A contract coating company sprays powder on car and appliance parts in its own booths, and runs and repairs its own machines. Its painters now swing the gun by hand. It needs a floor-mounted six-axis powder-coating robot that carries an automatic electrostatic gun along each part, shift after shift. Its own fitters must be able to grease it and change a motor with ordinary hand tools. No link may drop when the power fails, and none may run on past its travel.

The booth air carries fine, charged powder that can burn, so powder must stay out of the joints and every outside metal part must be earthed.

The maker is a machine builder with its own milling and turning shop. It buys rough parts from a jobbing foundry, can spend 60,000 EUR on tooling in all, and has two fitters for assembly. It will sell 300 arms a year. The control cabinet is a separate job.

| Need | Target or limit |
|---|---|
| Reach, turning axis to wrist centre | 1,490 mm |
| Payload at the tool face, gun included | 6 kg, also when sped up at 1 g |
| Speed: base, shoulder and elbow / forearm roll and wrist bend / tool turn | 130 / 200 / 320 °/s |
| Travel: base turn / wrist bend | ±145° / ±110° |
| Mass with gun | at most 160 kg |
| Foot on the floor | within 560 mm square; existing plinths have six M16 anchors on a 452 mm circle |
| Supply | 220 V; motors 3.7 kW in total |
| Tool face | ISO 9409-1-40-4-M6 |
| Gun | two M6 threads 24 mm apart; 18 mm powder hose, 20 mm conduit |
| Dust | dust-tight, for an explosive-dust zone 22 |
| Works cost, without cabinet and gun | 11,000 EUR |

---

**What the stretched arm weighs**

1. The worst case is the arm held level at full reach. I estimate the upper arm at 12 kg, the elbow with its drives at 20, the forearm at 3 and the wrist at 6, plus the 6 kg payload. About the shoulder axis (J2) that is 9.81 × (12×0.35 + 20×0.73 + 3×1.05 + 6×1.37 + 6×1.47) = 382 N m. With everything sped up at 1 g it doubles to 765 N m.

2. The links are 120 mm forward to J2, 700 mm of upper arm, then 671 mm along and 50 mm up to the wrist centre.

**Where the motors go**

3. Each main joint carries its own motor and reducer. A push-rod could bring the elbow's motor and reducer (3.0 + 4.8 kg) down to the shoulder and save 7.8 × 0.7 × 9.81 = 54 N m. It would add two link bearings in the powder. J2 is rated at 412 N m and needs an estimated 382, so the rod loses, and so does a counterweight, unless the weighed links pass that rating.

4. The base motor stands 88.5 mm off centre and drives a hollow reducer through a 25:93 gear pair. A motor on the axis would save the gears, but the cables would then have to wrap round the outside. Here they climb a still tube of 40 mm bore.

5. The wrist-bend motor lies behind the fork and the tool motor sits in the tilting head. Both could move to the elbow, with nested shafts through the forearm. That takes only 1.4 kg off the wrist and needs bevel gears that a fitter must shim. The cost aim decides for one belt and two bought strain-wave units.

**Torque and speed, axis by axis**

| Axis | Needed, N m | Motor × ratio, before losses | Rated / peak, N m | Speed |
|---|---|---|---|---|
| J1 base | 527: 51 kg m² to 148°/s in 0.25 s | 3.2 × 117.3 = 375 | 300 / 900 | 148°/s |
| J2 shoulder | 382 held, 765 moving | 4.8 × 121 = 581 | 412 / 1,029 | 148°/s |
| J3 elbow | 101 held, 202 moving | 2.4 × 121 = 290 | 167 / 412 | 148°/s |
| J4 roll | 120 N × 0.1045 m = 12.5 | 0.64 × 80 = 51 | 34 / 74 | 222°/s |
| J5 bend | 12.5 | 0.48 × 80 = 38 | 24 / 51 | 222°/s |
| J6 tool | 3.1 held, 6.2 moving, from gun and bracket | 0.32 × 50 = 16 | 7 / 23 | 360°/s |

6. The speed targets set the ratios: 3,000 rpm / 121 is 149°/s. Every motor has a spring-applied brake.

7. Each reducer's own output bearing carries its link. A ball bearing in the sleeve's nose also supports the forearm, and another in the fork's far cheek supports the head. The tilting moment on J1 is 765 + 2 × 47 × 9.81 × 0.12 = 876 N m.

**Links that are light where it counts**

8. The upper arm is a closed box of A356-T6, 80 mm deep and 138 mm wide at the waist, with walls of 9 to 10 mm. In grey iron it would weigh about 20 kg more. That adds 69 N m and puts J2 over its rating. The full 1,029 N m gives less than 10 MPa at the waist.

9. The arm stands beside the shoulder, so the elbow and all it carries also twist it: 35 × 9.81 × 0.166 = 57 N m. A closed box resists that; an open channel would not.

10. The forearm is a 6061 tube, 80 × 5 mm, welded to two turned flanges. At its root it carries 119 N m moving, or 119,000 / 20,800 = 6 MPa. The middle stays free for the wrist's leads.

11. The base doesn't move, so it is plain grey iron. Its flange is 504 mm across.

12. The head's tail swings through the fork's slot, a raw casting 87 to 88 mm in radius. The tail is 82 mm high and its chamfered corner passes at 84.4 mm. A square corner would reach 87.3 mm and could touch.

**Powder out, charge to earth**

13. Eleven nitrile gaskets, squeezed from 1.5 to 1.2 mm, close the covers and lids. Five lip seals and the reducers' own seals close the turning gaps, and sealant closes the bolted joints.

14. Base, connector plate, shoulder, upper arm, elbow and gun bar each have an earth terminal. The motor leads' earth cores bond wrist and head.

**Stops**

15. J1 to J3 meet rubber-faced metal stops 1.5 to 2.5° past their travel. At J2's peak torque a buffer sees 1,029 / 0.137 = 7.5 kN on the 23 × 14 mm that the lug's flat covers, or 23 MPa. That squashes it flat, so the rubber softens the first touch and the metal behind it stops the arm. J4 and J5 meet bare steel. A lug on the spindle's rim meets an M6 screw in the sleeve's nose 2.9° past J4's ±168°, at 74 / 0.057 = 1.3 kN. A plate under J6's reducer screws meets one of two M6 screws in the fork 2.5° past J5's travel, at 51 / 0.064 = 0.8 kN. The screw's tip takes that 6 mm out of the wall, so it bends with 800 × 6 / 10.7 = 449 MPa, and class 8.8 yields at 640. Thread locker seals these two screws where they pierce the fork's wall. All these sums leave out speed: at 148°/s J1 brings another ½ × 51 × 2.58² = 170 J. Buffers, lugs and stop screws must be worked out for full speed before release.

**Cables and hoses**

16. Power and encoder cables enter through two plugs of different size, so they can't be swapped. The arm's cable loops round J2 and J3 in lengths of 645 and 770 mm, which keeps its twist near 110° a metre; the cable allows 180°. J6's leads lie coiled in the far cheek to take the wrist's bend.

17. Hose and conduit run outside in four twin clamps, with slack between them, so a blocked hose changes without opening the arm.

**Making 300 a year**

- Base, shoulder, upper arm, elbow, sleeve, wrist body, head and four kinds of cover: sand cast, then milled. Eleven patterns may cost 60,000 / 11 = 5,450 EUR each with core boxes, less what jigs and cutting dies take; the foundry must still quote. Die-casting tools for links this large would cost more. The shapes need draft, cores and stock on machined faces.
- Collar, spindle, trunnion, J5's input cover, tool hub and tool flange: turned C45. The spindle's stop lug is then milled.
- Tail cap, adapter, liner, the cable tube's flange and the forearm's two: turned 6061. The driven pulleys are cut from toothed bar, and the two tubes are sawn; the steel one is then ground where its seal runs.
- J1's gears: hobbed 42CrMo4.
- Flat lids and plates: laser-cut sheet, which needs no tool.
- Gaskets, buffers, pads and lead bushes: die-cut nitrile.
- Battery board, which keeps the encoders counting while the power is off: etched FR4.
- Stop block, J5's stop plate, crank, gun bar and motor plates: milled from bar or plate.
- Bought: motors, reducers, belts, bearings, seals, connectors, clamps and gun.

**Assembly and service**

1. Bolt the J1 reducer into the base and add the connector plate.
2. Shut the centre gear between collar and shoulder, lower them on the reducer and bolt from below. Add the cable tube and the J1 motor.
3. Fit the J2 reducer and motor, then the upper arm.
4. Build the J4 sleeve on the bench. Fit the J3 reducer and motor in the elbow, bolt the sleeve to it, and bolt the elbow to the arm.
5. Build the wrist, join it to the forearm, draw the leads, grease and close.
6. Set each axis to zero with one gauge key, then mount bracket, gun and hoses.

The motors of J1 to J3 come out through the shoulder's and elbow's covers. J2's and J3's take their brakes with them, so the link must first rest on its metal stop, where its own weight holds it: for J2 the upper arm leans fully forward, and for J3 the forearm is folded fully down under an upright upper arm. The controller lets the fitter creep through the last 2.5° on to the stop. With nobody under the arm the brake is then released, and only if the link stays put is the motor unscrewed. The stops are there for 1,029 and 412 N m, and here hold 382 and 101 at most. A link that can't be driven to its stop is hung from a hoist instead. J1's grease plugs are both outside; J2 and J3 are filled at plugs under the arm lids and emptied at plugs outside. J5's belt is under one wrist cover. For J4's belt the wrist leads are unplugged and the sleeve comes off the elbow. That slower job buys a short, closed elbow, but the buyer hasn't agreed to it yet.

**Check against the brief**

- Reach: met. J2 stops 5° short of level, so a forearm of 668 mm would give 120 + 700 × sin 85° + 669.9 = 1,487 mm, 3 mm too little. At 671 mm it gives 120 + 697.3 + 672.9 = 1,490 mm, for 0.4 N m more on J2.
- Payload: the other drives meet it at the tool face, but J2 holds the level arm with only 7% to spare, before hoses and cables. That rests on my estimated masses, so the links must be weighed before J2 is passed. A full 6 kg must have its centre within 7 / 58.9 = 0.119 m of the tool axis. J1's bearing is still to be confirmed for 876 N m.
- Speed: met, 148 / 222 / 360°/s.
- Travel: the bare arm meets it, ±165° and ±122.5°. With gun and hoses on, the controller must narrow it where they would touch the arm; to be tested.
- Mass: to be weighed. An arm of this class comes to about 140.5 kg with gun and bracket.
- Foot and anchors: met, 504 mm, six 18 mm holes on 452 mm.
- Supply: met with nothing spare, 3,700 W at 220 V.
- Tool face: met. The 50 mm register is turned to 49.98 mm, because h8 allows 49.961 to 50 and the play of the other small spigots would leave it at 49.96.
- Gun fixings: met, two M6 screws 24 mm apart and clamps for 18 mm hose and 20 mm conduit.
- Dust: to be tested. There is no purge air, so everything rests on the seals, and approval for zone 22 is still to be obtained.
- Earthing: to be tested. Covers and lids sit on rubber and meet their housings only through their screws.
- Power failure: to be tested. Every motor has a brake; J2's must hold 382 / 121 = 3.2 N m.
- End of travel: J1 to J5 have metal stops, not yet shown to hold at full speed. Missed on J6, which only the controller limits. It needs a post on the head, beside the tool hub, that takes its peak of 23 N m, and the post has still to be worked out. A fixed stop cuts J6's ±360° to under ±180°, for which the brief sets no figure, but which is still to be tried with the gun on.
- Service: J1 to J3 as above, but when the link can't be driven to its stop, J2's and J3's motors take a hoist as well as hand tools, which the buyer has yet to accept. J4's motor comes off with its sleeve, and J6's only after its reducer, so work on the forearm and wrist with hand tools is to be tested.
- Life, shift after shift: not shown. J2 moves at up to 765 N m on a rating of 412, so the reducers' life must be worked out from the painting cycle.
- Two fitters: not shown. At 220 working days they have 2 × 220 / 300 = 1.5 fitter-days an arm; a first build must be timed.
- Cost: not costed. Sand castings, flat laser-cut lids and the one-belt wrist serve it. Parts and hours must be added up against the 11,000 EUR before release.

J6's stop isn't drawn yet, and must be made before release.

design.py (build123d, millimetres) builds the pieces and their assembly, and ends with product, the parts list, where each made piece names the folder of its shop programs. Its other words: bodies: what moves as one, the first standing still; joins: how the copies of a body hold; joints: a tree, each at 0 in the pose drawn; after: joints that move first; couples: gears, screws, belts and cables; cables: drawn only; order: each copy with the way it comes from, and how far; show: about six seconds of the product at work; stands: false if it is held, hung or bolted down; mounted: what a wall, door or bench holds; yearly: how many are made in a year; spec: the ratings, loads, sizes and flows of such a product; drives: what moves each axis; tools: tool points with their payload; unit: two parts of one bought reducer or screw. Part 1 of 5:

FILE: design.py
"""Six-axis powder-coating robot: 6 kg payload, 1,490 mm to the wrist centre, with an automatic electrostatic gun."""

import math
from collections import namedtuple
from functools import cache

from build123d import *


# ---------------------------------------------------------------- axes and pose
J2_X, J2_Z = -120, 450
UPPER_ARM, FOREARM, FOREARM_OFFSET = 700, 671, 50
LEAN, RISE, WRIST_DROP = 29.5, 16, 106  # upper arm from upright, forearm from level, head from straight
BASE_TURN, J1_MIDDLE = -37, -16  # where the connectors face, and the middle of J1's travel
J1_TRAVEL, J2_FORWARD, J2_BACK, J3_FOLD, J3_BACK, J5_TRAVEL = 165, 85, 58, 70, 100, 122.5  # from the middle, from upright, from square, and from straight
J1_OVERRUN, OVERRUN = 1.5, 2.5  # how far past its travel an axis meets its stop

# ---------------------------------------------------------------- shop standards
DRAFT, STOCK, SKIM, SHEET = 1.2, 2.5, 1.6, 3.04
GASKET_SHEET, GASKET = 1.5, 1.2  # as cut, and as squeezed by a fifth
LEAD_IN, PILOT_PLAY, WIDE_PLAY = 0.5, 0.04, 0.16  # chamfer of many seats; a pilot's clearance comes off the spigot
CLOSE_PLAY, GRIND_STOCK = 0.03, 0.1  # H7/h6, on the reducer's pilot in the collar; what the lathe leaves on a ground face
PRESS, SHAFT_PRESS, SMALL_PRESS = 0.03, 0.02, 0.007  # interference of a bearing in its N7 housing; of a bearing on its m5 shaft, and of a dowel; of a small bearing on its k5 shaft
SLIDE, FLOAT = 0.02, 0.3  # play of a bearing's other ring, of a dowel's other end and of the tool flange's register; end play of a bearing
MARK_W, MARK_DEPTH = 2, 1.5  # the two zero marks of an axis lie in line, and take one gauge key
PITCH = {3: 0.5, 4: 0.7, 5: 0.8, 6: 1, 8: 1.25, 10: 1.5, 12: 1.75, 16: 2}
TAP_DRILL = {3: 2.5, 4: 3.3, 5: 4.2, 6: 5, 8: 6.8, 10: 8.5, 12: 10.2}
CLEARANCE = {3: 3.4, 4: 4.5, 5: 5.5, 6: 6.6, 8: 9, 10: 11, 12: 13.5, 16: 18}
HEAD = {3: 5.5, 4: 7, 5: 8.5, 6: 10, 8: 13, 10: 16, 12: 18, 16: 24}  # ISO 4762
HEX_KEY = {3: 2.5, 4: 3, 5: 4, 6: 5, 8: 6, 10: 8, 12: 10, 16: 14}
COUNTERBORE = {3: 6.5, 4: 8, 5: 10, 6: 11, 8: 14.5, 10: 17.5, 12: 20}
GLAND_THREAD, GLAND_PITCH, GLAND_SPOT = 32, 1.5, 44
Plug = namedtuple("Plug", "thread pitch length collar key ring spot")  # DIN 908, on a DIN 7603 ring
PORT, FILLER = Plug(10, 1, 8, 14, 5, (10.2, 14, 1), 22), Plug(16, 1.5, 12, 21, 8, (16.2, 20, 1.5), 29)
WASHERS = {4: (4.3, 9, 0.8), 5: (5.3, 10, 1), 10: (10.5, 20, 2), 12: (13, 24, 2.5)}  # ISO 7089
DOWELS = {4: (12, 0.4), 6: (16, 0.6), 8: (20, 0.8)}  # ISO 2338: length and chamfer
EARTH_BOSS, EARTH_LUG_T, EARTH_THREAD = (14, 9), 1.6, 9
EARTH_WASHER = (4.1, 8.2, 0.9)  # a serrated conical spring washer, drawn as tightened flat

# ---------------------------------------------------------------- bought drives
Motor = namedtuple("Motor", "name frame length pilot circle screw shaft reach key grams")
J1_MOTOR = Motor("AC servo motor 1 kW 220 V 3.2 N m 3000 rpm, frame 80", 80, 160, 70, 90, 6, 19, 40, 6, 3500)
J2_MOTOR = Motor("AC servo motor 1.5 kW 220 V 4.8 N m 3000 rpm, frame 130", 130, 160, 110, 145, 8, 22, 55, 8, 7100)
J3_MOTOR = Motor("AC servo motor 750 W 220 V 2.4 N m 3000 rpm, frame 80", 80, 150, 70, 90, 6, 19, 40, 6, 3000)
J4_MOTOR = Motor("AC servo motor 200 W 220 V 0.64 N m 3000 rpm, frame 60", 60, 115, 50, 70, 5, 14, 30, 5, 1300)
J5_MOTOR = Motor("AC servo motor 150 W 220 V 0.48 N m 3000 rpm, frame 40", 40, 110, 30, 46, 4, 8, 25, 3, 750)
J6_MOTOR = Motor("AC servo motor 100 W 220 V 0.32 N m 3000 rpm, frame 40", 40, 100, 30, 46, 4, 8, 25, 3, 650)
MOTOR_PILOT_H = 2.5
IN_GREASE = ("J1", "J2", "J3", "J6")  # these motors' shafts enter a grease room, so they are bought with an oil seal in the flange

# A reducer's flange lies from z = 0 up to "flange"; its body from "back" to "front"; its output face at "face". The strain-wave units are greased for life.
Reducer = namedtuple("Reducer", "name ratio od flange circle count screw body back front out face out_circle out_count out_screw bore")
J1_GEAR = Reducer("cycloidal reducer, hollow, size 50C, 32.54 to 1, 490 N m", 32.54, 246, 22, 228, 12, 8, 182, -22, 35, 140, 42, 116, 9, 10, 68)
J2_GEAR = Reducer("cycloidal reducer size 40E, 121 to 1, 412 N m", 121, 190, 24, 175, 16, 8, 160, -18, 40, 128, 52, 96, 6, 12, 37)
J3_GEAR = Reducer("cycloidal reducer size 20E, 121 to 1, 167 N m", 121, 145, 20, 135, 16, 6, 124, -15, 33, 105, 45, 78, 6, 10, 33)
J4_GEAR = Reducer("strain wave reducer, hollow unit 20, 80 to 1, 34 N m, bore 21", 80, 95, 8, 84, 12, 3, 74, -25.5, 18, 62, 19, 46, 8, 4, 27)
J5_GEAR = Reducer("strain wave reducer, flat unit 20, 80 to 1, 24 N m", 80, 84, 6, 75, 12, 3, 66, -2, 18.5, 52, 25, 30, 8, 4, 17)
J6_GEAR = Reducer("strain wave reducer, high-torque unit 14, 50 to 1, 7 N m", 50, 73, 9, 65, 6, 4, 56, -6, 30.5, 31, 35.5, 23, 6, 4, 19)
J6_PILOT, J4_INPUT, J4_INPUT_CIRCLE, J4_INPUT_END, J4_HOLLOW = 36, 34, 27.5, -31.5, 21
O_RING = 2
SMALL_BEARING, COLLAR_BEARING, NOSE_BEARING = (60, 78, 10), (70, 90, 10), (80, 100, 10)  # 6812, 6814 and 6816
INPUT_BEARING, PILOT_BEARING = (12, 21, 5), (8, 16, 5)  # 6801 and 688, one on each side of J5's wave generator
HUB_SEAL, COLLAR_SEAL, NOSE_SEAL, TRUNNION_SEAL, INPUT_SEAL = (45, 62, 8), (150, 180, 12), (80, 100, 10), (60, 72, 4), (12, 19, 3)
BELT_PITCH, BELT_W, BELT_LAND, BELT_BACK = 3, 9, 0.38, 0.8  # HTD 3M
GROOVE_DEPTH, GROOVE_R, TIP_R, TIP_OFFSET = 1.28, 0.9, 0.3, 1.25  # its pulleys' tooth gap, ISO 13050
J4_TEETH, J4_CENTRES, J5_TEETH, J5_CENTRES = 44, 57, 40, 117
PULLEY_W, PULLEY_HUB, PULLEY_WALL, SET_SCREW = 12.6, 7.5, 7, (4, 5)
KEY_HEIGHT, KEY_PLAY = 0.4, 0.2  # how far a DIN 6885 key stands out of its shaft, as a share of its width; room over it

# ---------------------------------------------------------------- base
FLANGE_R, FLANGE_RIM, FLANGE_ROOT, PAD_TOP, PAD_W, PAD_BLEND = 252, 16, 27, 30, 40, 2
DRUM_R, DRUM_TOP_R, DRUM_H, DRUM_WALL, DRUM_ROOF = 197, 187, 185, 10, 14
ANCHOR_CIRCLE, ANCHORS, WASHER, LOCK_WASHER = 452, 6, (17, 30, 3), (16.2, 27.4, 3.5)
J1_SEAT = 160
FLOOR_D, FLOOR_Z, FLOOR_CIRCLE, CLEAT_X, CLEAT_Z, CLEAT_PITCH = 404, 12, 390, -58, 52, 30  # the plate that shuts the base
BASE_LUG = (120, 160, 22, 17)  # from and to radius, width, height
J1_MARK = 90  # where J1's zero marks meet
OUTLET_Z, OUTLET_FACE, OUTLET_WALL = 74, 192, 21  # J1's grease outlet in the drum's far side: its height, the radius of its seat
BASE_EARTH, EARTH_STUD = (149, 60), (0, 32, 4)  # radius and angle of the earth screw; place and size of the connector plate's earth stud
PANEL_X, PANEL_Z, PANEL_W, PANEL_H = 176, 102, 120, 124
WINDOW_W, WINDOW_H = 90, 96
SOCKET_Y, SOCKET_Z, POWER_SHELL, SIGNAL_SHELL = 22, 8, 32, 20  # two sizes, so that neither plug goes into the other socket
BOARD_W, BOARD_H, BOARD_T, BOARD_Z, BOARD_HOLES, STANDOFF = 84, 32, 1.6, -29, (76, 24), 12
BOARD_R, BOARD_PLUG, BOARD_CELL, CELL_PEGS = 2, (-26, -9), (0, 5.5), (23.25, 6, 2.6)

COLLAR_D, COLLAR_Z, SKIRT_Z = 184, 187, 205
COLLAR_BORE, COLLAR_CIRCLE, COLLAR_SPIGOT_H, COLLAR_RECESS = 84, 166, 4, 6
DOWEL_ANGLES = (45, 180)  # two dowels hold the shoulder's bearing seat in line with the collar's, and fit one way only; the spigot only leads them in
DOWEL_SLOT, DOWEL_SLOT_DEPTH = 1, 11  # the reducer's dowel enters a radial slot, this much longer than wide: the pilot centres the collar, and the dowel only clocks it
GEAR_ROOM, MODULE, PINION_TEETH, WHEEL_TEETH, BACKLASH = 150, 1.5, 25, 93, 0.08
J1_CENTRES = MODULE * (PINION_TEETH + WHEEL_TEETH) / 2
WHEEL_Z, WHEEL_W, WHEEL_HUB, WHEEL_KEY = 223, 14, 70, (8, 3)
PINION_Z, PINION_W, PINION_HUB, PINION_L, PINION_ROOM = 222, 16, 30, 36, 46
HUB_BEARING_Z, HUB_SEAL_Z, HUB_CORE, J1_MOTOR_Z = 239, 253, 39, 265
J1_HOLLOW, TUBE_OD, TUBE_ID, TUBE_TOP, TUBE_WAY, TRACK_L = 51, 45, 40, 272, 47, 22
PAN_D, PAN_ROOM, PAN_DEPTH, PAN_FLOOR, PAN_RIM = 192, 146, 16, 12, 4  # the tube's flange is a pan that shuts the reducer's back
TUBE_CIRCLE, TUBE_SOCKET, TUBE_O_RING, DRAIN, DRAIN_TUBE = 169, 9, 150, (55, 125), 8  # the drain: radius and angle

# ---------------------------------------------------------------- end stops of J1 and J2: a cast dog on the shoulder, with a buffer on each flank
BUFFER, BUFFER_R = (34, 14, 10), 137  # length, height and thickness; radius of its middle
J1_DOG, J1_DOG_Z = (118, 162), 188  # from and to radius; its underside
J2_DOG, LUG_DRAFT = (108, 158), 4

# ---------------------------------------------------------------- shoulder; outlines are circles (x, y or z, r) joined by tangents
BARREL_R, SHOULDER_HALF, SHOULDER_WALL, BARREL_END = 116, 105, 8, 122
SLOPE, SLOPE_SEAT = 40, 131  # the rear cover's seat: its angle, and its distance from J2
SHOULDER_SIDE = [(J2_X, J2_Z, BARREL_R + 1), (-5, 372, 120), (152, 270, 18), (204, 303, 18), (204, 333, 18), (-58, 553, 18)]
SHOULDER_PLAN = [(-300, -110, 4), (150, -51, 63), (168, -32, 56), (168, 32, 56), (150, 51, 63), (-300, 110, 4)]
SKIRT = [(0, 0, 103), (125, 0, 52)]
SHOULDER_FLOOR = 268
OVAL_TURN, OVAL_LENGTH, OVAL_SEAT = -49, 188, 108
OVAL_RIM = [(0, 0, 112), (OVAL_LENGTH, 0, 45)]
OVAL_CROWN = [(0, 0, 75), (OVAL_LENGTH - 6, 0, 13)]
REAR_RIM = [(4, -82, 20), (270, -42, 60), (290, -22, 54), (290, 22, 54), (270, 42, 60), (4, 82, 20)]
REAR_WAIST = [(56, -46, 28), (258, -26, 48), (276, -14, 42), (276, 14, 42), (258, 26, 48), (56, 46, 28)]
REAR_CROWN = [(146, -22, 26), (236, -18, 30), (248, -9, 26), (248, 9, 26), (236, 18, 30), (146, 22, 26)]
REAR_SCREWS = [(-6, 30), (-3, 89), (77, 94), (152, 94), (227, 94), (296, 87), (336, 28)]
REAR_LIP = (270, 343, 16)  # under the cover's overhang: from, to, depth
COVER_FLANGE, COVER_WALL, COVER_LAND, SCREW_EDGE = 7, 4.5, 14, 8
OVAL_H, REAR_H, ELBOW_COVER_H, WRIST_COVER_H = 40, 46, 48, 24
J2_MOTOR_Y, J3_MOTOR_Y = 36, 47
SHOULDER_GLAND, SHOULDER_BLOCK, J1_PLUG = (130, 325), (22, 312), (19, 230)
POST_L, POST_BOSS, TRUNK_CLAMP_Z, TRUNK_CLAMP_T, TRUNK_PITCH, SHOULDER_CLAMP = 80, 18, 378, 22, 26, (-10, 278)  # two posts on the far wall carry clamps: inside for the trunks, outside for the hoses
J2_OUTLET_Y, J3_OUTLET_Y, OUTLET_RIB, SIDE_MARK = 49, 58, 28, 40  # grease outlets; the angle of the J2 and J3 zero marks from the arm's line

# ---------------------------------------------------------------- upper arm
ARM_Y, ARM_DEPTH, ARM_WALL, ARM_CHAMFER = 126, 80, 10, 12
ARM_ROOT_R, ARM_TOP_R, ARM_WAIST, ARM_WAIST_Z, ARM_SWEEP = 112, 88, 69, 410, 1500
ARM_SIDE = [(0, 0, ARM_ROOT_R), (ARM_WAIST + ARM_SWEEP, ARM_WAIST_Z, -ARM_SWEEP), (0, UPPER_ARM, ARM_TOP_R), (-ARM_WAIST - ARM_SWEEP, ARM_WAIST_Z, -ARM_SWEEP)]
ARM_LUG, LUG_H, LUG_HALF = [(-19, 131, 7), (19, 131, 7), (22, 160, 9), (0, 132, 40), (-22, 160, 9)], 18, 11  # J2's rear stop; its flanks are radial, this far to each side
# J2's forward stop is a tooth on an ear of the arm's root, with its flank on x
ARM_EAR, ARM_TOOTH, TOOTH_ANGLE = [(98, 4, 4), (146, 4, 4), (130, 32, 4), (84, 56, 4)], [(123, 4, 4), (146, 4, 4), (130, 32, 4), (119, 32, 4)], 180
ARM_RECESS, ARM_WEB, ARM_OPENING, LID_D, LID_CIRCLE = 10, 16, 126, 150, 138
J3_STOP_R, STOP_HALF, STOP_L, STOP_H, STOP_PITCH, STOP_PAD = 108, 14, 28, 16, 24, 8  # J3's stop block is a sector, this many degrees to each side
STOP_SEAT_H = 2
CLAMP_Z = (210, 500)  # hose clamps on the far side
ARM_RIM, ARM_BOSS, ARM_EARTH = 15, 22, (34, 210)  # metal under blind holes; radius and angle of the earth screw

# ---------------------------------------------------------------- elbow and J4 sleeve
ELBOW_R, ELBOW_TOP, ELBOW_CORNER, ELBOW_NEAR, ELBOW_FAR, ELBOW_WALL = 87, 148, 22, 98, 88, 7
ELBOW_SIDE = [(0, 0, ELBOW_R), (ELBOW_R - ELBOW_CORNER, ELBOW_TOP - ELBOW_CORNER, ELBOW_CORNER), (ELBOW_CORNER - ELBOW_R, ELBOW_TOP - ELBOW_CORNER, ELBOW_CORNER)]
ELBOW_CROWN = [(0, 0, 61), (48, 108, 13), (-48, 108, 13)]
ELBOW_SCREWS = [(0, -79), (72, -33), (79, 55), (75, 136), (0, 140)]
HATCH_X, HATCH_Z, HATCH_W, HATCH_H = 85, 72, 124, 100
ELBOW_GLAND, ELBOW_BLOCK, EAR_Y, EAR_T, ELBOW_CLIP = (48, 114), (2, 114), -62, 14, (-12, 47)
ELBOW_CLAMP, ELBOW_PAD, CLAMP_TURN = (45, 36, 151), (62, 10, 72), 30  # a hose clamp on top; its pad's length and reach to the near and far side; how far it points to the far side
ELBOW_LUG = [(70, 12, 4), (118, 12, 4), (118, 24, 4), (58, 50, 4)]  # its flank lies a stop pad's thickness off x
# along the forearm from J3; outlines are (up, across, r)
SLEEVE_Z, SLEEVE_STEP, SLEEVE_END, SLEEVE_R, NOSE_R, SLEEVE_CIRCLE = 90, 138, 208, 83, 64, 146
SLEEVE_SEAM, SLEEVE_SCREW = (14, 0.7), (-8, 115)  # the step behind the nose's end; the screw in the near side, which shuts the leak test's hole
HUMP_HOLLOW = (93, 52, 14, 103)  # the hollow on each flank of the hump: distance and angle of its axis, radius, and where it ends
SLEEVE_HUMP, HUMP_BOLT = [(0, 0, SLEEVE_R - 1), (84, -27, 15), (84, 27, 15)], (65, 42)
SLEEVE_WINDOW = [(0, 0, 59), (45, -45, 11), (HUMP_BOLT[0], -HUMP_BOLT[1], -6.5), (82, -26, 9), (82, 26, 9), (*HUMP_BOLT, -6.5), (45, 45, 11)]
BELT_ROOM_R, BELT_ROOM_END, J4_SEAT, J4_BELT_Z, BELT_PORT = 59, 128, 146, 102, 25  # the belt gauge's hole looks at the span from the far side
J4_PLATE_T, J4_PLATE_EAR, J5_PLATE_T, J5_PLATE_EAR, TENSION = 8, 45, 4, (-29, 32), 2
J4_PLATE_BOSS = 17  # in the belt room's wall, round each screw of the J4 plate
SPINDLE_BORE, SPINDLE_WEB, LINER = 64, 7, (19, 16)
J4_STOP, J4_LUG = (57, 270), (48, 60, 8)  # the stop screw in the sleeve's nose: radius and angle; the spindle's lug, opposite it: from and to radius, width
RING_D, RING_T, RING_CIRCLE, RING_SPIGOT, RING_NECK = 102, 7, 91, (74, 3), 22
RING_DOWEL, J4_MARK, BUSH_T, BUSH_GRIP = 90, 135, 8, 0.6  # angles from the top; the rubber bushes that grip the wrist's leads
FOREARM_D, FOREARM_WALL, FOREARM_START, FOREARM_END = 80, 5, 216, 494
HOSE_D, CONDUIT_D, TIES = 18, 20, ((270, 25), (400, -62))  # each tie: along the forearm, and the hose's angle from the top
CONDUIT_TURN, TIE_HEAD = 25, -77  # in the root tie, from the hose

# ---------------------------------------------------------------- wrist and head
WRIST_R, WRIST_LENGTH, WRIST_HALF, FORK_HALF, FORK_R, WRIST_FLOOR, WRIST_RIM = 55, 98, 64, 40, 87, 52, 10
WRIST_SIDE = [(0, 0, WRIST_R), (WRIST_LENGTH, 0, WRIST_R)]
WRIST_WELL = [(99, -35, 5), (114, -31, 8), (135, -17, 6), (135, 17, 6), (114, 31, 8), (99, 35, 5)]  # room for the J5 motor and the wires
NECK_BORE, J5_BELT_Y, WRIST_CLIP = 66, -69, (64, -17)
FORK_RELIEF = 31  # the slot's two mouths are cut back this far from the axis of the head, as it lies past the end of its travel
PILOT_BEARING_Z, INPUT_COVER_T, INPUT_NOSE, BELL_BORE, BELL_HUB, BELL_GAP, BELL_GRIP = 16, 4.2, 27, 29, 8, 0.8, 0.2  # J5's driven pulley is a bell over the nose of the input's cover
HEAD_R, HEAD_TOP, HEAD_END, HEAD_BORE, HEAD_HALF, HEAD_BOSS_R, J6_MOTOR_Z = 38, 45, -53, 56, 38, 34, -40
TRUNNION_SPIGOT, TRUNNION_BORE, TRUNNION_CIRCLE, TRUNNION_LIP, TRUNNION_SEAT = 40, 30, 50, (66, 3), 8
HEAD_STOP = (21, 22, 37.5, 4)  # J5's stop plate, under J6's reducer: half width, from and to distance on the near side, thickness
TAIL_R, TAIL_TOP, TAIL_TIP_R, TAIL_CHAMFER, TAIL_WALL, TAIL_FLANGE, TAIL_CIRCLE = 30, 82, 20, 9, 3, 5, 67

# ---------------------------------------------------------------- tool; heights from J5
TOOL_D, TOOL_BACK, HUB_WEB, HUB_RECESS, ADAPTER_END = 54, -84.5, 8, 2, -113
TOOL_REGISTER, TOOL_BORE, TOOL_CIRCLE, TOOL_DOWEL, TOOL_T = 50, 25, 40, 6, 8  # ISO 9409-1-40-4-M6: 50 h8 and 25 H7, 6 long or more
HUB_CIRCLE, HUB_ANGLES, ADAPTER_SKIRT = 38, (-15, 15, 75, 105, 165, 195), 5
HUB_DOWEL, HUB_DISH, TOOL_DOWEL_L = 247.5, (12, 1), 14  # angle of the pin between hub and flange; the dish in each face of the hub's web
CRANK_T, CRANK_STEM, CRANK_SLOT, CRANK_PLAY, CRANK_TOP, CRANK_BOTTOM = 16, 17, 2, 0.1, -134, -157
KNUCKLE_X, KNUCKLE_Z, KNUCKLE_R = -77, -141, 15
BAR_TOP, BAR_T, BAR_END, BAR_W = -161, 11, -284, 24
GUN_Z, GUN_BLOCK, GUN_BACK, GUN_FRONT, GUN_TIP, NOZZLE_D, POWDER_BORE = -110, (-278, -233), -299, -513, -622, 41, 11
GUN_SCREWS, GUN_THREAD, GUN_LEAD_Z, GUN_LOCK = (-268, -244), 16, -137, (-322, 40, 5)  # the small screw in its side: x, angle from the top, head
BAR_EARTH = -256
GUN_SIDE_SCREWS = [(-250, -131), (-240, -131)]  # in the near side of its rear block
GUN_ROWS = [(GUN_BACK, 23, -92, -161), (-366, 23, -91, -159), (-378, 22, -90, -154), (-487, 21, -89, -151), (-502, 21, -89, -134), (GUN_FRONT, 21, -89, -132)]  # x, half width, top, bottom

UP, DOWN = (Align.CENTER, Align.CENTER, Align.MIN), (Align.CENTER, Align.CENTER, Align.MAX)


# ================================================================ drawing aids
def polar(r, angle):
    return r * math.cos(math.radians(angle)), r * math.sin(math.radians(angle))


def outline(circles, grow=0):
    """A face bounded by arcs of the circles (x, y, r) and their tangents, anticlockwise; a negative r is a hollow."""
    rounds = [(Vector(x, y), r + grow) for x, y, r in circles]
    pairs = list(zip(rounds, rounds[1:] + rounds[:1]))
    normals = [math.atan2((b - a).Y, (b - a).X) - math.acos((r - s) / (b - a).length) for (a, r), (b, s) in pairs]
    on = lambda centre, r, angle: centre + Vector(math.cos(angle), math.sin(angle)) * r
    edges = []
    for k, ((a, r), (b, s)) in enumerate(pairs):
        came, goes = normals[k - 1], normals[k]
        sweep = (goes - came) % math.tau if r > 0 else -((came - goes) % math.tau)
        edges += [Edge.make_three_point_arc(on(a, r, came), on(a, r, came + sweep / 2), on(a, r, goes)), Edge.make_line(on(a, r, goes), on(b, s, goes))]
    return Face(Wire(edges))


def oblong(w, h, r, x=0, y=0):
    return [(x + i * (w / 2 - r), y + j * (h / 2 - r), r) for i, j in ((-1, -1), (1, -1), (1, 1), (-1, 1))]


def wedge(start, end, half, inset, corner=3):
    """An outline about +x between two radii; its flanks lie `inset` inside the radial lines at +-half degrees."""
    width = lambda r: r * math.tan(math.radians(half)) - (inset + corner) / math.cos(math.radians(half))
    return [(r, s * width(r), corner) for r, s in ((start + corner, -1), (end - corner, -1), (end - corner, 1), (start + corner, 1))]


def flanks(half, inset, r, z, lean=0):
    """A place on each flank of such a wedge, looking out of it."""
    return [Rot(0, 0, s * half) * Pos(r, -s * inset, z) * Rot(s * (lean - 90), 0, 0) for s in (1, -1)]


def side(y):
    """The plane for a side outline (x, z) at that y; it looks toward -y."""
    return Plane.XZ.offset(-y)


def near(x, y, z):
    return Pos(x, y, z) * Rot(90, 0, 0)


def far(x, y, z):
    return Pos(x, y, z) * Rot(-90, 0, 0)


def under(x, y, z):
    return Pos(x, y, z) * Rot(180, 0, 0)


def facing_x(x, y, z):
    return Plane((x, y, z), (0, 1, 0), (1, 0, 0)).location


def radial(y, angle):
    """A place on a level axis that looks toward +y; its x points this many degrees back from upright."""
    return Rot(0, angle - 90, 0) * far(0, y, 0)


def ring(place, circle, count, start=0):
    return [place * Pos(*polar(circle / 2, start + 360 * k / count)) for k in range(count)]


def spots(place, points):
    return [place * Pos(x, y) for x, y in points]


def lifted(places, height):
    return [place * Pos(0, 0, height) for place in places]


def turned(profile):
    """A solid of revolution about z from its half section (r, z)."""
    with BuildPart() as part:
        with BuildSketch(Plane.XZ):
            Polygon(*profile, align=None)
        revolve(axis=Axis.Z)
    return part.part


def drafted(circles, to_near, to_far, grow=0, edge=0, parting=0):
    """A side outline drawn out along y, with draft both ways from its parting and rounded end edges."""
    with BuildPart() as part:
        extrude(side(parting) * outline(circles, grow), amount=to_far, taper=DRAFT)
        mirror(about=side(parting), mode=Mode.REPLACE)
        extrude(side(parting) * outline(circles, grow), amount=to_near, taper=DRAFT)
        if edge:
            ends = part.edges().group_by(Axis.Y)
            fillet(ends[0] + ends[-1], edge)
    return part.part


def boss(place, d, height):
    """A cast boss that stands on the place, with draft."""
    with Locations(place):
        Cone(d / 2, d / 2 - height * math.tan(math.radians(2)), height, align=UP)


def face_off(place, w, h):
    """Takes off all that stands above the place, over w x h."""
    with Locations(place):
        Box(w, h, 40, align=UP, mode=Mode.SUBTRACT)


# Machined features. A place's z points out of the metal; "rise" is how much metal may stand above it.
Holes = namedtuple("Holes", "name places d depth thread pitch thread_depth sink sink_depth reamed rise", defaults=(0, 0, 0, 0, 0, False, 0))
Seat = namedtuple("Seat", "name place d depth cored rise lead", defaults=(0, 0, 0))
Mark = namedtuple("Mark", "name place length rise", defaults=(0,))


def tapped(name, places, m, depth, through=False, **more):
    return Holes(name, places, TAP_DRILL[m], depth + (0 if through else 3 * PITCH[m]), m, PITCH[m], depth, **more)


def clear(name, places, m, depth, sunk=0, **more):
    return Holes(name, places, CLEARANCE[m], depth, sink=COUNTERBORE[m] if sunk else 0, sink_depth=sunk, **more)


def plug_hole(name, place, depth, sunk, rise=0, plug=PORT):
    return Holes(name, [place], plug.thread - plug.pitch, depth, plug.thread, plug.pitch, min(sunk + plug.length + 2, depth), sink=plug.spot * bool(sunk), sink_depth=sunk, rise=rise)


def dowel_hole(name, place, d, tight, depth=None):
    """For half of a dowel: reamed to press it, or to slide on it."""
    return Holes(name, [place], d + (-SHAFT_PRESS if tight else SLIDE), depth or DOWELS[d][0] / 2 + 1, reamed=True)


def earth_hole(foot):
    """In a boss that stands on the place, spot-faced to bare metal."""
    return tapped("earth screw", [foot * Pos(0, 0, EARTH_BOSS[1])], 4, EARTH_THREAD + SKIM, sink=EARTH_BOSS[0] + 2, sink_depth=SKIM)


def machine(features):
    """Cuts holes and seats into the part being built."""
    for f in features:
        if isinstance(f, Mark):
            with BuildSketch(f.place * Pos(f.length / 2, 0, f.rise)) as slot:
                SlotCenterToCenter(f.length, MARK_W)
            extrude(slot.sketch, amount=-MARK_DEPTH - f.rise, mode=Mode.SUBTRACT)
            continue
        if isinstance(f, Seat):
            with Locations(f.place * Pos(0, 0, f.rise)):
                Cylinder(f.d / 2, f.depth + f.rise, align=DOWN, mode=Mode.SUBTRACT)
            if f.lead:
                with Locations(f.place):
                    Cone(f.d / 2, f.d / 2 + f.lead, f.lead, align=DOWN, mode=Mode.SUBTRACT)
            continue
        for d, depth in ((f.sink, f.sink_depth), (f.thread, f.thread_depth), (f.d, f.depth * (f.depth > f.thread_depth))):
            if d and depth:
                with Locations(*lifted(f.places, f.rise)):
                    Cylinder(d / 2, depth + f.rise, align=DOWN, mode=Mode.SUBTRACT)


def places_of(features, name):
    return next(f.places for f in features if f.name == name)


def heads_of(features, name):
    """Where the heads of screws bear in these holes."""
    holes = next(f for f in features if f.name == name)
    return lifted(holes.places, -holes.sink_depth)


BASE = Rot(0, 0, BASE_TURN)
ARM = Pos(J2_X, 0, J2_Z) * Rot(0, LEAN, 0)
ELBOW = ARM * Pos(0, 0, UPPER_ARM) * Rot(0, RISE - LEAN, 0)
ALONG = Pos(0, 0, FOREARM_OFFSET) * Rot(0, -90, 0)  # in the elbow: z along the forearm, x up
FORE = ELBOW * ALONG
WRIST = ELBOW * Pos(-FOREARM, 0, FOREARM_OFFSET)
TILT = WRIST * Rot(0, 90 - WRIST_DROP, 0)


# ================================================================ base
PANEL = facing_x(PANEL_X, 0, PANEL_Z)
PANEL_SCREWS = [(i * (PANEL_W / 2 - 8), j * (PANEL_H / 2 - 12)) for i in (-1, 1) for j in (-1, 0, 1)]
BASE_WINDOW = oblong(WINDOW_W, WINDOW_H, 10)
PANEL_LEDGE = PANEL_Z - PANEL_H / 2 - 2
FLOOR = under(0, 0, FLOOR_Z)
FLOOR_SCREWS = [polar(FLOOR_CIRCLE / 2, 30 * k + 15) for k in range(12)]
BASE_EARTH_FOOT = Rot(0, 0, BASE_EARTH[1]) * under(BASE_EARTH[0], 0, DRUM_H - DRUM_ROOF) * Rot(0, 0, 90)
J1_OUTLET, COLLAR_SEAL_Z = far(0, OUTLET_FACE, OUTLET_Z), DRUM_H - COLLAR_SEAL[2]
BASE_CUTS = [
    Seat("floor plate's seat", FLOOR, FLOOR_D + 2, 0, 2 * (PANEL_X - 16), rise=FLOOR_Z),
    tapped("floor plate screws", spots(FLOOR, FLOOR_SCREWS), 5, 9.5),
    earth_hole(BASE_EARTH_FOOT),
    Seat("reducer seat", under(0, 0, J1_SEAT - STOCK), J1_GEAR.od + 16, STOCK, J1_GEAR.body - 8),
    Seat("reducer pilot", under(0, 0, J1_SEAT), J1_GEAR.body, COLLAR_SEAL_Z - J1_SEAT + 0.5, J1_GEAR.body - 8, lead=1),
    Seat("collar seal", Pos(0, 0, DRUM_H), COLLAR_SEAL[1], COLLAR_SEAL[2] - 0.5, J1_GEAR.body - 8, lead=1),
    clear("reducer bolts", ring(Pos(0, 0, DRUM_H), J1_GEAR.circle, J1_GEAR.count), J1_GEAR.screw, DRUM_H - J1_SEAT, 8.5),
    Holes("anchors", ring(Pos(0, 0, PAD_TOP), ANCHOR_CIRCLE, ANCHORS, 30), CLEARANCE[16], PAD_TOP, sink=32, sink_depth=SKIM),
    tapped("jacking holes", ring(Pos(0, 0, PAD_TOP), ANCHOR_CIRCLE, ANCHORS)[1:], 12, PAD_TOP, through=True),
    tapped("plate screws", spots(PANEL, PANEL_SCREWS), 5, 9),
    plug_hole("J1 outlet", J1_OUTLET * Pos(0, 0, 4), OUTLET_WALL + 4, 4)._replace(thread_depth=OUTLET_WALL + 4),
    Mark("J1 zero", Rot(0, 0, J1_MARK - BASE_TURN) * Pos(J1_GEAR.body / 2 - 2, 0, DRUM_H), 14),
]


@cache
def base_blank():
    inside, roof = DRUM_R - DRUM_WALL, DRUM_H - DRUM_ROOF
    with BuildPart() as blank:
        with BuildSketch(Plane.XZ) as section:
            Polygon((inside + 2, -STOCK), (FLANGE_R + 0.3, -STOCK), (FLANGE_R - 0.3, FLANGE_RIM), (DRUM_R + 0.5, FLANGE_ROOT), (DRUM_TOP_R, DRUM_H), (J1_GEAR.body / 2 - 3, DRUM_H),
                    (J1_GEAR.body / 2 - 2, J1_SEAT - STOCK), (J1_GEAR.od / 2 + 4, J1_SEAT - STOCK), (J1_GEAR.od / 2 + 14, roof), (DRUM_TOP_R - DRUM_WALL + 1, roof), align=None)
            fillet([v for v in section.vertices() if v.X > J1_GEAR.od / 2 + 10 and v.Y > FLANGE_RIM], 6)
            fillet([v for v in section.vertices() if abs(v.Y - FLANGE_RIM) < 0.1], 3)
        revolve(axis=Axis.Z)
        for k in range(2 * ANCHORS):  # pads for the anchors and jacking screws; the wide one carries the cables
            width = PAD_W if k else 2.6 * PAD_W
            reach = math.sqrt((FLANGE_R - 1) ** 2 - (width / 2 - 4) ** 2)
            pad = oblong(reach - DRUM_R + 4, width, 5, (reach + DRUM_R - 4) / 2)
            with BuildPart() as blended:
                extrude(Rot(0, 0, 180 / ANCHORS * k) * Pos(0, 0, 8) * outline(pad), amount=PAD_TOP - 8, taper=4)
                fillet(blended.edges().group_by(Axis.Z)[-1], PAD_BLEND)
        boss(BASE_EARTH_FOOT * Pos(0, 0, -1), EARTH_BOSS[0], EARTH_BOSS[1] + 1)
        rib = oblong(OUTLET_RIB, 14, 4, 0, OUTLET_FACE - OUTLET_WALL + 7)  # behind the grease outlet
        extrude(Pos(0, 0, OUTLET_Z - 12) * outline(rib), amount=roof + 1 - OUTLET_Z + 12)
        start, end, width, height = BASE_LUG  # J1 stop
        extrude(Rot(0, 0, 180 + J1_MIDDLE - BASE_TURN) * Pos(0, 0, DRUM_H - 1) * outline(oblong(end - start, width, 3, (start + end) / 2)), amount=height + 1, taper=3)
        with BuildSketch(Plane.XZ):  # the wall is thick behind the connector plate
            Polygon((PANEL_X - 19, roof + 1), (PANEL_X - 15, -STOCK), (DRUM_R, -STOCK), (DRUM_R, roof + 1), align=None)
        backing = extrude(amount=PANEL_W / 2 + 45, both=True, mode=Mode.PRIVATE)
        with Locations((0, 0, -STOCK)):
            drum = Cone(DRUM_R - 2, DRUM_TOP_R - 4, DRUM_H, align=UP, mode=Mode.PRIVATE)
        add(backing & drum)
        top = PANEL_Z + PANEL_H / 2 + 2
        extrude(Pos(0, 0, 10) * outline(oblong(19, PANEL_W + 12, 4, PANEL_X - 3)), amount=top - 10, taper=DRAFT)
        with BuildSketch(Plane.XZ):  # the flat, with its stock
            Polygon((PANEL_X + 5.6, PANEL_LEDGE), (DRUM_R + 5, PANEL_LEDGE), (DRUM_R + 5, DRUM_H + 1), (PANEL_X + STOCK, DRUM_H + 1), align=None)
        extrude(amount=PANEL_W, both=True, mode=Mode.SUBTRACT)
    return blank.part


def make_base():
    with BuildPart() as base:
        add(base_blank())
        face_off(under(0, 0, 0), 600, 600)
        face_off(facing_x(PANEL_X, 0, PANEL_LEDGE + DRUM_H / 2), 2 * PANEL_W, DRUM_H)
        extrude(PANEL * outline(BASE_WINDOW), amount=-22, mode=Mode.SUBTRACT)
        machine(BASE_CUTS)
    return base.part


# ================================================================ covers: a flange, a dome, and a gasket of the flange's shape
def oval_screws():
    (_, _, big), (_, _, small) = OVAL_RIM
    flank = math.degrees(math.acos((big - small) / OVAL_LENGTH))
    a, b = Vector(*polar(big - SCREW_EDGE, flank)), Vector(*polar(small - SCREW_EDGE, flank)) + Vector(OVAL_LENGTH, 0)
    half = [polar(big - SCREW_EDGE, angle) for angle in (90, 120, 150)] + [tuple(a + (b - a) * t)[:2] for t in (0.06, 0.36, 0.61, 0.83, 1)]
    return half + [(x, -y) for x, y in half] + [(SCREW_EDGE - big, 0), (OVAL_LENGTH + small - SCREW_EDGE, 0)]


Cover = namedtuple("Cover", "rim land points screw flange sunk")
OVAL = Cover(OVAL_RIM, COVER_LAND, oval_screws(), 5, COVER_FLANGE, 3)
REAR = Cover(REAR_RIM, COVER_LAND, [(x, y * s) for x, y in REAR_SCREWS for s in (1, -1)], 5, COVER_FLANGE, 3)
ELBOW_LID = Cover(ELBOW_SIDE, COVER_LAND, sorted({(x * s, y) for x, y in ELBOW_SCREWS for s in (1, -1)}), 5, COVER_FLANGE, 3)
CHEEK = Cover(WRIST_SIDE, 7, [(WRIST_LENGTH * k / 2, s * (WRIST_R - 5)) for k in range(3) for s in (1, -1)] + [(5 - WRIST_R, 0), (WRIST_LENGTH + WRIST_R - 5, 0)], 3, 6, 2)


def cover_cuts(cover):
    return [clear("screws", spots(Pos(0, 0, cover.flange), cover.points), cover.screw, cover.flange, cover.sunk, rise=20 - cover.flange)]


def cover_blank(cover, dome, edge):
    """dome: outlines and their heights above the seat, up to the crown."""
    foot = cover.flange - 1
    with BuildPart() as crown:
        loft([Pos(0, 0, foot) * outline(cover.rim, -cover.land)] + [Pos(0, 0, z) * outline(shape) for shape, z in dome])
        if edge:
            fillet(crown.edges().group_by(Axis.Z)[-1], edge)
    with BuildPart() as blank:
        extrude(Pos(0, 0, -STOCK) * outline(cover.rim), amount=cover.flange + STOCK, taper=2)
        fillet(blank.edges().group_by(Axis.Z)[-1], cover.screw / 4)
        add(crown.part)
        fillet(blank.faces().filter_by(Plane.XY).sort_by(Axis.Z)[1].inner_wires()[0].edges(), 2)
        inner = -cover.land - COVER_WALL
        loft([Pos(0, 0, -STOCK) * outline(cover.rim, inner + 0.5), Pos(0, 0, foot - 2) * outline(cover.rim, inner)], mode=Mode.SUBTRACT)
        loft([Pos(0, 0, foot - 2) * outline(cover.rim, inner)] + [Pos(0, 0, z - COVER_WALL) * outline(shape, -3.5) for shape, z in dome], mode=Mode.SUBTRACT)
        if edge:
            fillet(blank.faces().filter_by(Plane.XY).sort_by(Axis.Z)[-2].edges(), 3)
    return blank.part


@cache
def oval_cover_blank():
    return cover_blank(OVAL, [(OVAL_CROWN, OVAL_H)], 5)


@cache
def rear_cover_blank():
    return cover_blank(REAR, [(REAR_WAIST, 0.6 * REAR_H), (REAR_CROWN, REAR_H)], 0)


@cache
def elbow_cover_blank():
    return cover_blank(ELBOW_LID, [(ELBOW_CROWN, ELBOW_COVER_H)], 7)


@cache
def wrist_cover_blank():
    return cover_blank(CHEEK, [([(x, y, r - CHEEK.land - 1.6) for x, y, r in WRIST_SIDE], WRIST_COVER_H)], 3)


def finished_cover(blank, cover):
    with BuildPart() as part:
        add(blank)
        face_off(under(0, 0, 0), 800, 400)
        machine(cover_cuts(cover))
    return part.part


def make_oval_cover():
    return finished_cover(oval_cover_blank(), OVAL)


def make_rear_cover():
    return finished_cover(rear_cover_blank(), REAR)


def make_elbow_cover():
    return finished_cover(elbow_cover_blank(), ELBOW_LID)


def make_wrist_cover():
    return finished_cover(wrist_cover_blank(), CHEEK)


def flat_piece(shape, thickness, holes=(), window=None):
    """A piece cut from sheet; holes are (x, y, d)."""
    with BuildPart() as part:
        extrude(shape, amount=thickness)
        if window:
            extrude(window, amount=thickness, mode=Mode.SUBTRACT)
        for d in sorted({d for _, _, d in holes}):
            with Locations(*[(x, y) for x, y, size in holes if size == d]):
                Hole(d / 2)
    return part.part


def cover_gasket(cover, width):
    return flat_piece(outline(cover.rim, -0.2), GASKET_SHEET, [(x, y, CLEARANCE[cover.screw]) for x, y in cover.points], outline(cover.rim, -width))


def make_oval_gasket():
    return cover_gasket(OVAL, 16)


def make_rear_gasket():
    return cover_gasket(REAR, 17)


def make_elbow_gasket():
    return cover_gasket(ELBOW_LID, 16)


def make_wrist_gasket():
    return cover_gasket(CHEEK, WRIST_RIM)


# ================================================================ shoulder
OVAL_PLACE = near(J2_X, -OVAL_SEAT, J2_Z) * Rot(0, 0, OVAL_TURN)
REAR_PLACE = Pos(J2_X, 0, J2_Z) * Rot(0, SLOPE, 0) * Pos(0, 0, SLOPE_SEAT)
REAR_OPENING = [(24, -62, 20), (255, -38, 44), (262, 0, 44), (255, 38, 44), (24, 62, 20), (22, 0, 20)]
J2_AXIS, LUG_Y = Pos(J2_X, 0, J2_Z), ARM_Y - LUG_H
J1_DOG_HALF, J1_DOG_INSET = 180 - J1_TRAVEL - J1_OVERRUN, BASE_LUG[2] / 2 + BUFFER[2]
J1_DOG_PLAN = wedge(*J1_DOG, J1_DOG_HALF, J1_DOG_INSET)
J2_DOG_BACK, J2_DOG_FRONT = J2_BACK + OVERRUN + LUG_HALF, TOOTH_ANGLE - J2_FORWARD - OVERRUN  # the faces of its two buffers, from upright
J2_DOG_PLACE, J2_DOG_HALF = J2_AXIS * radial((LUG_Y + BARREL_END) / 2, (J2_DOG_BACK + J2_DOG_FRONT) / 2), (J2_DOG_FRONT - J2_DOG_BACK) / 2
J2_OUTLET = J2_AXIS * facing_x(-BARREL_R, J2_OUTLET_Y, 0) * Rot(180, 0, 0)
BLOCK_HOLES = [(-25, 0), (25, 0)]
OUTPUT_Y = ARM_Y + ARM_RECESS
J2_SEAT_Y, J3_SEAT_Y = OUTPUT_Y - J2_GEAR.face, OUTPUT_Y - J3_GEAR.face


def drive_cuts(x, z, gear, seat_y, motor, motor_y):
    """The seats of a cycloidal reducer, from the far side, and of its motor, from the near side."""
    pilot_end = seat_y + gear.back - 2
    return [
        Seat("flange room", far(x, BARREL_END, z), gear.od + 2, BARREL_END - seat_y, gear.od - 6, lead=1),
        Seat("reducer pilot", far(x, seat_y, z), gear.body, seat_y - pilot_end, gear.body - 8, rise=3, lead=1),
        Seat("grease room", far(x, pilot_end, z), gear.out + 6, 9, motor.pilot - 8, rise=3),
        Seat("motor face", near(x, motor_y, z), round(1.34 * motor.frame), 0, motor.pilot - 8, rise=STOCK + 1),
        Seat("motor pilot", near(x, motor_y, z), motor.pilot, pilot_end - 8 - motor_y, motor.pilot - 8, lead=LEAD_IN),
        tapped("reducer bolts", ring(far(x, seat_y, z), gear.circle, gear.count), gear.screw, 2 * gear.screw + 3),
        tapped("motor screws", ring(near(x, motor_y, z), motor.circle, 4, 45), motor.screw, 2 * motor.screw),
        tapped("earth screw", [near(x, motor_y, z + motor.frame / 2 + 7)], 4, EARTH_THREAD),
    ]


def drive_room(x, z, gear, seat_y, motor, motor_y):
    """The part of a core that leaves those seats their stock, with its print."""
    steps = [(motor.pilot / 2 - 3, motor_y - 10), (motor.pilot / 2 - 3, seat_y + gear.back + 1), (gear.body / 2 - 3, seat_y + gear.back + 1), (gear.body / 2 - 3, seat_y + 3),
             (gear.od / 2 - 2, seat_y + 3), (gear.od / 2 - 2, BARREL_END + STOCK), (gear.od / 2 - 4, BARREL_END + 35)]
    return far(x, 0, z) * turned([(0, steps[0][1]), *steps, (0, steps[-1][1])])


def drive_boss(x, z, gear, seat_y, motor, motor_y, radius, outlet):
    """The metal round those seats, inside a housing, and the rib that the grease outlet is drilled through."""
    back = seat_y - 2 * gear.screw - 12
    with BuildPart() as part:
        add(far(x, 0, z) * turned([(0, motor_y - STOCK), (motor.circle / 2 + 11, motor_y - STOCK), (motor.circle / 2 + 20, back), (radius, back + 2), (radius, BARREL_END), (0, BARREL_END)]))
        extrude(outlet * Pos(0, 0, 3) * outline(oblong(OUTLET_RIB - 4, OUTLET_RIB, 6)), amount=motor.circle / 2 - radius)
    return part.part


def gland_hole(place, depth):
    return Holes("gland", [place], GLAND_THREAD - GLAND_PITCH, depth, GLAND_THREAD, GLAND_PITCH, depth, sink=GLAND_SPOT, sink_depth=SKIM, rise=1)


J2_DRIVE = (J2_X, J2_Z, J2_GEAR, J2_SEAT_Y, J2_MOTOR, J2_MOTOR_Y)
J1_MOTOR_PLACE = Pos(J1_CENTRES, 0, J1_MOTOR_Z)
HUB_SEAT_Z, HUB_WAY_Z = HUB_BEARING_Z + SMALL_BEARING[2] + FLOAT, HUB_SEAL_Z + HUB_SEAL[2]
COLLAR_DOWELS = [under(*polar(COLLAR_CIRCLE / 2, angle), SKIRT_Z) for angle in DOWEL_ANGLES]
TRUNK_POST, HOSE_POST = near(0, POST_L + TRUNK_CLAMP_T / 2, TRUNK_CLAMP_Z), far(SHOULDER_CLAMP[0], SHOULDER_HALF, SHOULDER_CLAMP[1])
TRUNK_BOSS = SHOULDER_HALF - TRUNK_POST.position.Y
SHOULDER_CUTS = drive_cuts(*J2_DRIVE) + [
    Seat("gear room", under(0, 0, SKIRT_Z), GEAR_ROOM, HUB_BEARING_Z - SKIRT_Z, GEAR_ROOM - 8, lead=1),
    Seat("gear room's roof", under(0, 0, HUB_BEARING_Z - 3), GEAR_ROOM - 20, 3, HUB_CORE - 2),
    Seat("hub bearing", under(0, 0, HUB_BEARING_Z), SMALL_BEARING[1] + SLIDE, HUB_SEAT_Z - HUB_BEARING_Z, HUB_CORE - 2, lead=LEAD_IN),
    Seat("hub relief", under(0, 0, HUB_SEAT_Z), SMALL_BEARING[1] - 6, HUB_SEAL_Z - HUB_SEAT_Z, HUB_CORE - 2),
    Seat("hub seal", under(0, 0, HUB_SEAL_Z), HUB_SEAL[1], HUB_SEAL[2], HUB_CORE - 2, lead=LEAD_IN),
    Seat("hub way", under(0, 0, HUB_WAY_Z), TUBE_WAY, SHOULDER_FLOOR + 1 - HUB_WAY_Z, HUB_CORE - 2, lead=LEAD_IN),
    Seat("J1 motor face", J1_MOTOR_PLACE, J1_MOTOR.circle + 22, 0, rise=7),
    Seat("J1 motor pilot", J1_MOTOR_PLACE, J1_MOTOR.pilot, 4, lead=LEAD_IN),
    Seat("pinion room", J1_MOTOR_PLACE * Pos(0, 0, -4), PINION_ROOM, J1_MOTOR_Z - 4 - (PINION_Z - 11)),
    tapped("J1 motor screws", ring(J1_MOTOR_PLACE, J1_MOTOR.circle, 4, 45), J1_MOTOR.screw, 12),
    tapped("collar bolts", ring(under(0, 0, SKIRT_Z), COLLAR_CIRCLE, 8, 22.5), 8, 17),
    dowel_hole("collar dowels", COLLAR_DOWELS[0], 8, False)._replace(places=COLLAR_DOWELS),
    tapped("oval cover screws", spots(OVAL_PLACE, OVAL.points), OVAL.screw, 9),
    tapped("rear cover screws", spots(REAR_PLACE, REAR.points), REAR.screw, 9),
    clear("junction screws", spots(far(SHOULDER_BLOCK[0], SHOULDER_HALF, SHOULDER_BLOCK[1]), BLOCK_HOLES), 4, SHOULDER_WALL + 1, 1)._replace(sink=COUNTERBORE[6]),
    gland_hole(far(SHOULDER_GLAND[0], SHOULDER_HALF, SHOULDER_GLAND[1]), SHOULDER_WALL + 1),
    tapped("trunk post", [TRUNK_POST * under(0, 0, -TRUNK_BOSS)], 6, TRUNK_BOSS, through=True),
    tapped("hose post", [HOSE_POST], 6, 12 + SKIM, sink=COUNTERBORE[8], sink_depth=SKIM),
    plug_hole("J1 inlet", near(J1_PLUG[0], -100, J1_PLUG[1]), 32, 5, 4, FILLER),
    plug_hole("J2 outlet", J2_OUTLET, BARREL_R - J2_MOTOR.pilot / 2 + 1, 5, 1),
    Mark("J2 zero", J2_AXIS * radial(BARREL_END, SIDE_MARK) * Pos(BARREL_R - 10, 0), 10),
]

@cache
def shoulder_blank():
    with BuildPart() as blank:
        add(drafted(SHOULDER_SIDE, SHOULDER_HALF, SHOULDER_HALF, edge=7))
        extrude(Pos(0, 0, 200) * outline(SHOULDER_PLAN), amount=400, mode=Mode.INTERSECT)
        skirt = extrude(Pos(0, 0, SKIRT_Z - 10) * outline(SKIRT), amount=135, mode=Mode.PRIVATE)
        add(skirt & drafted(oblong(400, 200, 10, 0, SKIRT_Z + 96), 110, 110))
        start, end, depth = REAR_LIP
        corners = [(REAR_PLACE * Pos(x, 0, z)).position for x, z in ((start, 4 - depth), (end - 4, 4 - depth), (end - 4, 0), (start, 0))]
        lip = extrude(REAR_PLACE * Pos(0, 0, -30) * outline(REAR_RIM, -0.4), amount=60, mode=Mode.PRIVATE)
        add(lip & drafted([(corner.X, corner.Z, 4) for corner in corners], 110, 110))
        boss(far(J2_X, SHOULDER_HALF - 12, J2_Z), 2 * BARREL_R - 4, BARREL_END + STOCK - SHOULDER_HALF + 12)
        extrude(OVAL_PLACE * Pos(0, 0, -11) * outline(OVAL_RIM, 0.6), amount=11 + STOCK, taper=2)
        stock = extrude(Pos(0, 0, J1_DOG_Z - 10) * outline(J1_DOG_PLAN, STOCK), amount=40, mode=Mode.PRIVATE)
        add(stock & drafted(oblong(J1_DOG[1] - J1_DOG[0] + 4, 30, 2, sum(J1_DOG) / 2, J1_DOG_Z - STOCK + 15), 30, 30))
        foot = J2_DOG_PLACE.position.Y - SHOULDER_HALF + 5  # the dog grows out of the wall and the barrel
        extrude(J2_DOG_PLACE * Pos(0, 0, -foot) * outline(wedge(*J2_DOG, J2_DOG_HALF, BUFFER[2]), foot * math.tan(math.radians(LUG_DRAFT))), amount=BARREL_END + STOCK - SHOULDER_HALF + 5, taper=LUG_DRAFT)
    return blank.part


@cache
def shoulder_room():
    """The core, with its prints."""
    half = SHOULDER_HALF - SHOULDER_WALL
    with BuildPart() as room:
        add(drafted(SHOULDER_SIDE, half, half, -SHOULDER_WALL, edge=5))
        extrude(Pos(0, 0, SHOULDER_FLOOR) * outline([(x, y, max(r - SHOULDER_WALL, 1)) for x, y, r in SHOULDER_PLAN]), amount=400, mode=Mode.INTERSECT)
        with Locations(REAR_PLACE * Pos(160, 0, -17)):  # thick rims for the covers' screws
            Box(420, 300, 60, align=UP, mode=Mode.SUBTRACT)
        extrude(OVAL_PLACE * Pos(0, 0, -17) * outline(OVAL_RIM, 1.5), amount=20, mode=Mode.SUBTRACT)
        add(drive_boss(*J2_DRIVE, BARREL_R, J2_OUTLET), mode=Mode.SUBTRACT)
        extrude(J2_DOG_PLACE * outline(wedge(*J2_DOG, J2_DOG_HALF, 0)), amount=half - 6 - J2_DOG_PLACE.position.Y, mode=Mode.SUBTRACT)
        with Locations(TRUNK_POST, HOSE_POST * under(0, 0, -ARM_BOSS)):  # bosses for the posts
            Cone(POST_BOSS / 2 + 2, POST_BOSS / 2, ARM_BOSS, align=DOWN, mode=Mode.SUBTRACT)
        extrude(OVAL_PLACE * Pos(0, 0, -22) * outline(OVAL_RIM, -16), amount=60, taper=2)
        mouth = extrude(REAR_PLACE * Pos(0, 0, -30) * outline(REAR_OPENING), amount=70, mode=Mode.PRIVATE)
        add(mouth & drafted(SHOULDER_SIDE, 100, 100, 30) - drafted(oblong(40, 400, 5, 234, 150), 100, 100))
        add(drive_room(*J2_DRIVE))
        add(turned([(0, SKIRT_Z - 32), (GEAR_ROOM / 2 - 3, SKIRT_Z - 30), (GEAR_ROOM / 2 - 3, HUB_BEARING_Z - 3), (HUB_CORE / 2, HUB_BEARING_Z - 3), (HUB_CORE / 2, SHOULDER_FLOOR + 5), (0, SHOULDER_FLOOR + 5)]))
        with Locations((J1_CENTRES, 0, PINION_Z - 8)):
            Cylinder(PINION_ROOM / 2 - 3, SHOULDER_FLOOR - PINION_Z + 10, align=UP)
            Box(PINION_ROOM, PINION_ROOM - 8, HUB_BEARING_Z - PINION_Z + 5, align=(Align.MAX, Align.CENTER, Align.MIN))
    return room.part


def make_shoulder():
    with BuildPart() as shoulder:
        add(shoulder_blank())
        add(shoulder_room(), mode=Mode.SUBTRACT)
        face_off(under(0, 0, SKIRT_Z), 400, 300)
        extrude(Pos(0, 0, J1_DOG_Z) * outline(J1_DOG_PLAN), amount=SKIRT_Z - J1_DOG_Z)
        face_off(OVAL_PLACE, 600, 400)
        face_off(REAR_PLACE * Pos(160, 0), 440, 300)
        face_off(far(J2_X, BARREL_END, J2_Z), 340, 300)
        machine(SHOULDER_CUTS)
    return shoulder.part


# ================================================================ upper arm
ARM_BACK = ARM_Y + ARM_DEPTH
LID_Y = ARM_BACK - SKIM
J3_STOP = Pos(0, 0, UPPER_ARM) * radial(ARM_Y - STOP_SEAT_H, 180) * Rot(180, 0, 0)  # on J3's axis, with x down the arm
STOP_HOLES = [(J3_STOP_R, -STOP_PITCH / 2), (J3_STOP_R, STOP_PITCH / 2)]
LID_PLACES = [far(0, LID_Y, z) for z in (0, UPPER_ARM)]
LID_SCREWS = [polar(LID_CIRCLE / 2, 60 * k) for k in range(6)]
CLAMP_PLACES = [far(0, ARM_BACK, z) for z in CLAMP_Z]
ARM_EARTH_FOOT = far(0, OUTPUT_Y + ARM_WEB, 0) * Rot(0, 0, ARM_EARTH[1]) * Pos(ARM_EARTH[0], 0)


def output_dowel(gear, z):
    """Between the first two bolts of a reducer's output."""
    return Pos(*polar(gear.out_circle / 2, 180 / gear.out_count), z)


def arm_end_cuts(name, z, gear, mark, mark_r):
    web = OUTPUT_Y + ARM_WEB
    return [
        Seat(f"{name} output pilot", near(0, ARM_Y, z), gear.out, ARM_RECESS, rise=0.5, lead=1),
        Seat(f"{name} lid seat", far(0, LID_Y, z), LID_D + 2, 0, ARM_OPENING - 4, rise=2),
        clear(f"{name} bolts", ring(far(0, web + 2, z), gear.out_circle, gear.out_count), gear.out_screw, ARM_WEB + 2, 2)._replace(sink=WASHERS[gear.out_screw][1] + 1),
        dowel_hole(f"{name} dowel", far(0, 0, z) * output_dowel(gear, OUTPUT_Y) * Rot(180, 0, 0), 8, False),
        tapped(f"{name} lid screws", spots(far(0, LID_Y, z), LID_SCREWS), 4, 7.5),
        plug_hole(f"{name} inlet", far(0, web + 2, z), ARM_WEB + 3, 2),
        Mark(f"{name} zero", Pos(0, 0, z) * radial(ARM_Y, mark) * under(mark_r - 6, 0, 0), 14),
    ]


ARM_CUTS = arm_end_cuts("J2", 0, J2_GEAR, SIDE_MARK, BARREL_R) + arm_end_cuts("J3", UPPER_ARM, J3_GEAR, 180 - SIDE_MARK, ELBOW_R) + [
    tapped("stop screws", spots(J3_STOP, STOP_HOLES), 6, 13),
    tapped("clamp screws", CLAMP_PLACES, 6, 12),
    earth_hole(ARM_EARTH_FOOT),
    Holes("lug hole", [near(0, LUG_Y, 158)], 5, 6),
]


def stop_outline(grow=0, ends=0):
    """The stop block's sector; `ends` draws its radial ends out."""
    inner, outer, half = J3_STOP_R - STOP_L / 2 - grow, J3_STOP_R + STOP_L / 2 + grow, STOP_HALF + math.degrees(ends / J3_STOP_R)
    corner = inner * math.tan(math.radians(half))
    with BuildSketch() as shape:
        with BuildLine():
            Polyline(polar(outer, half), (inner, corner), (inner, -corner), polar(outer, -half))
            ThreePointArc(polar(outer, -half), (outer, 0), polar(outer, half))
        make_face()
        if grow:
            fillet(shape.vertices(), grow)
    return shape.face()
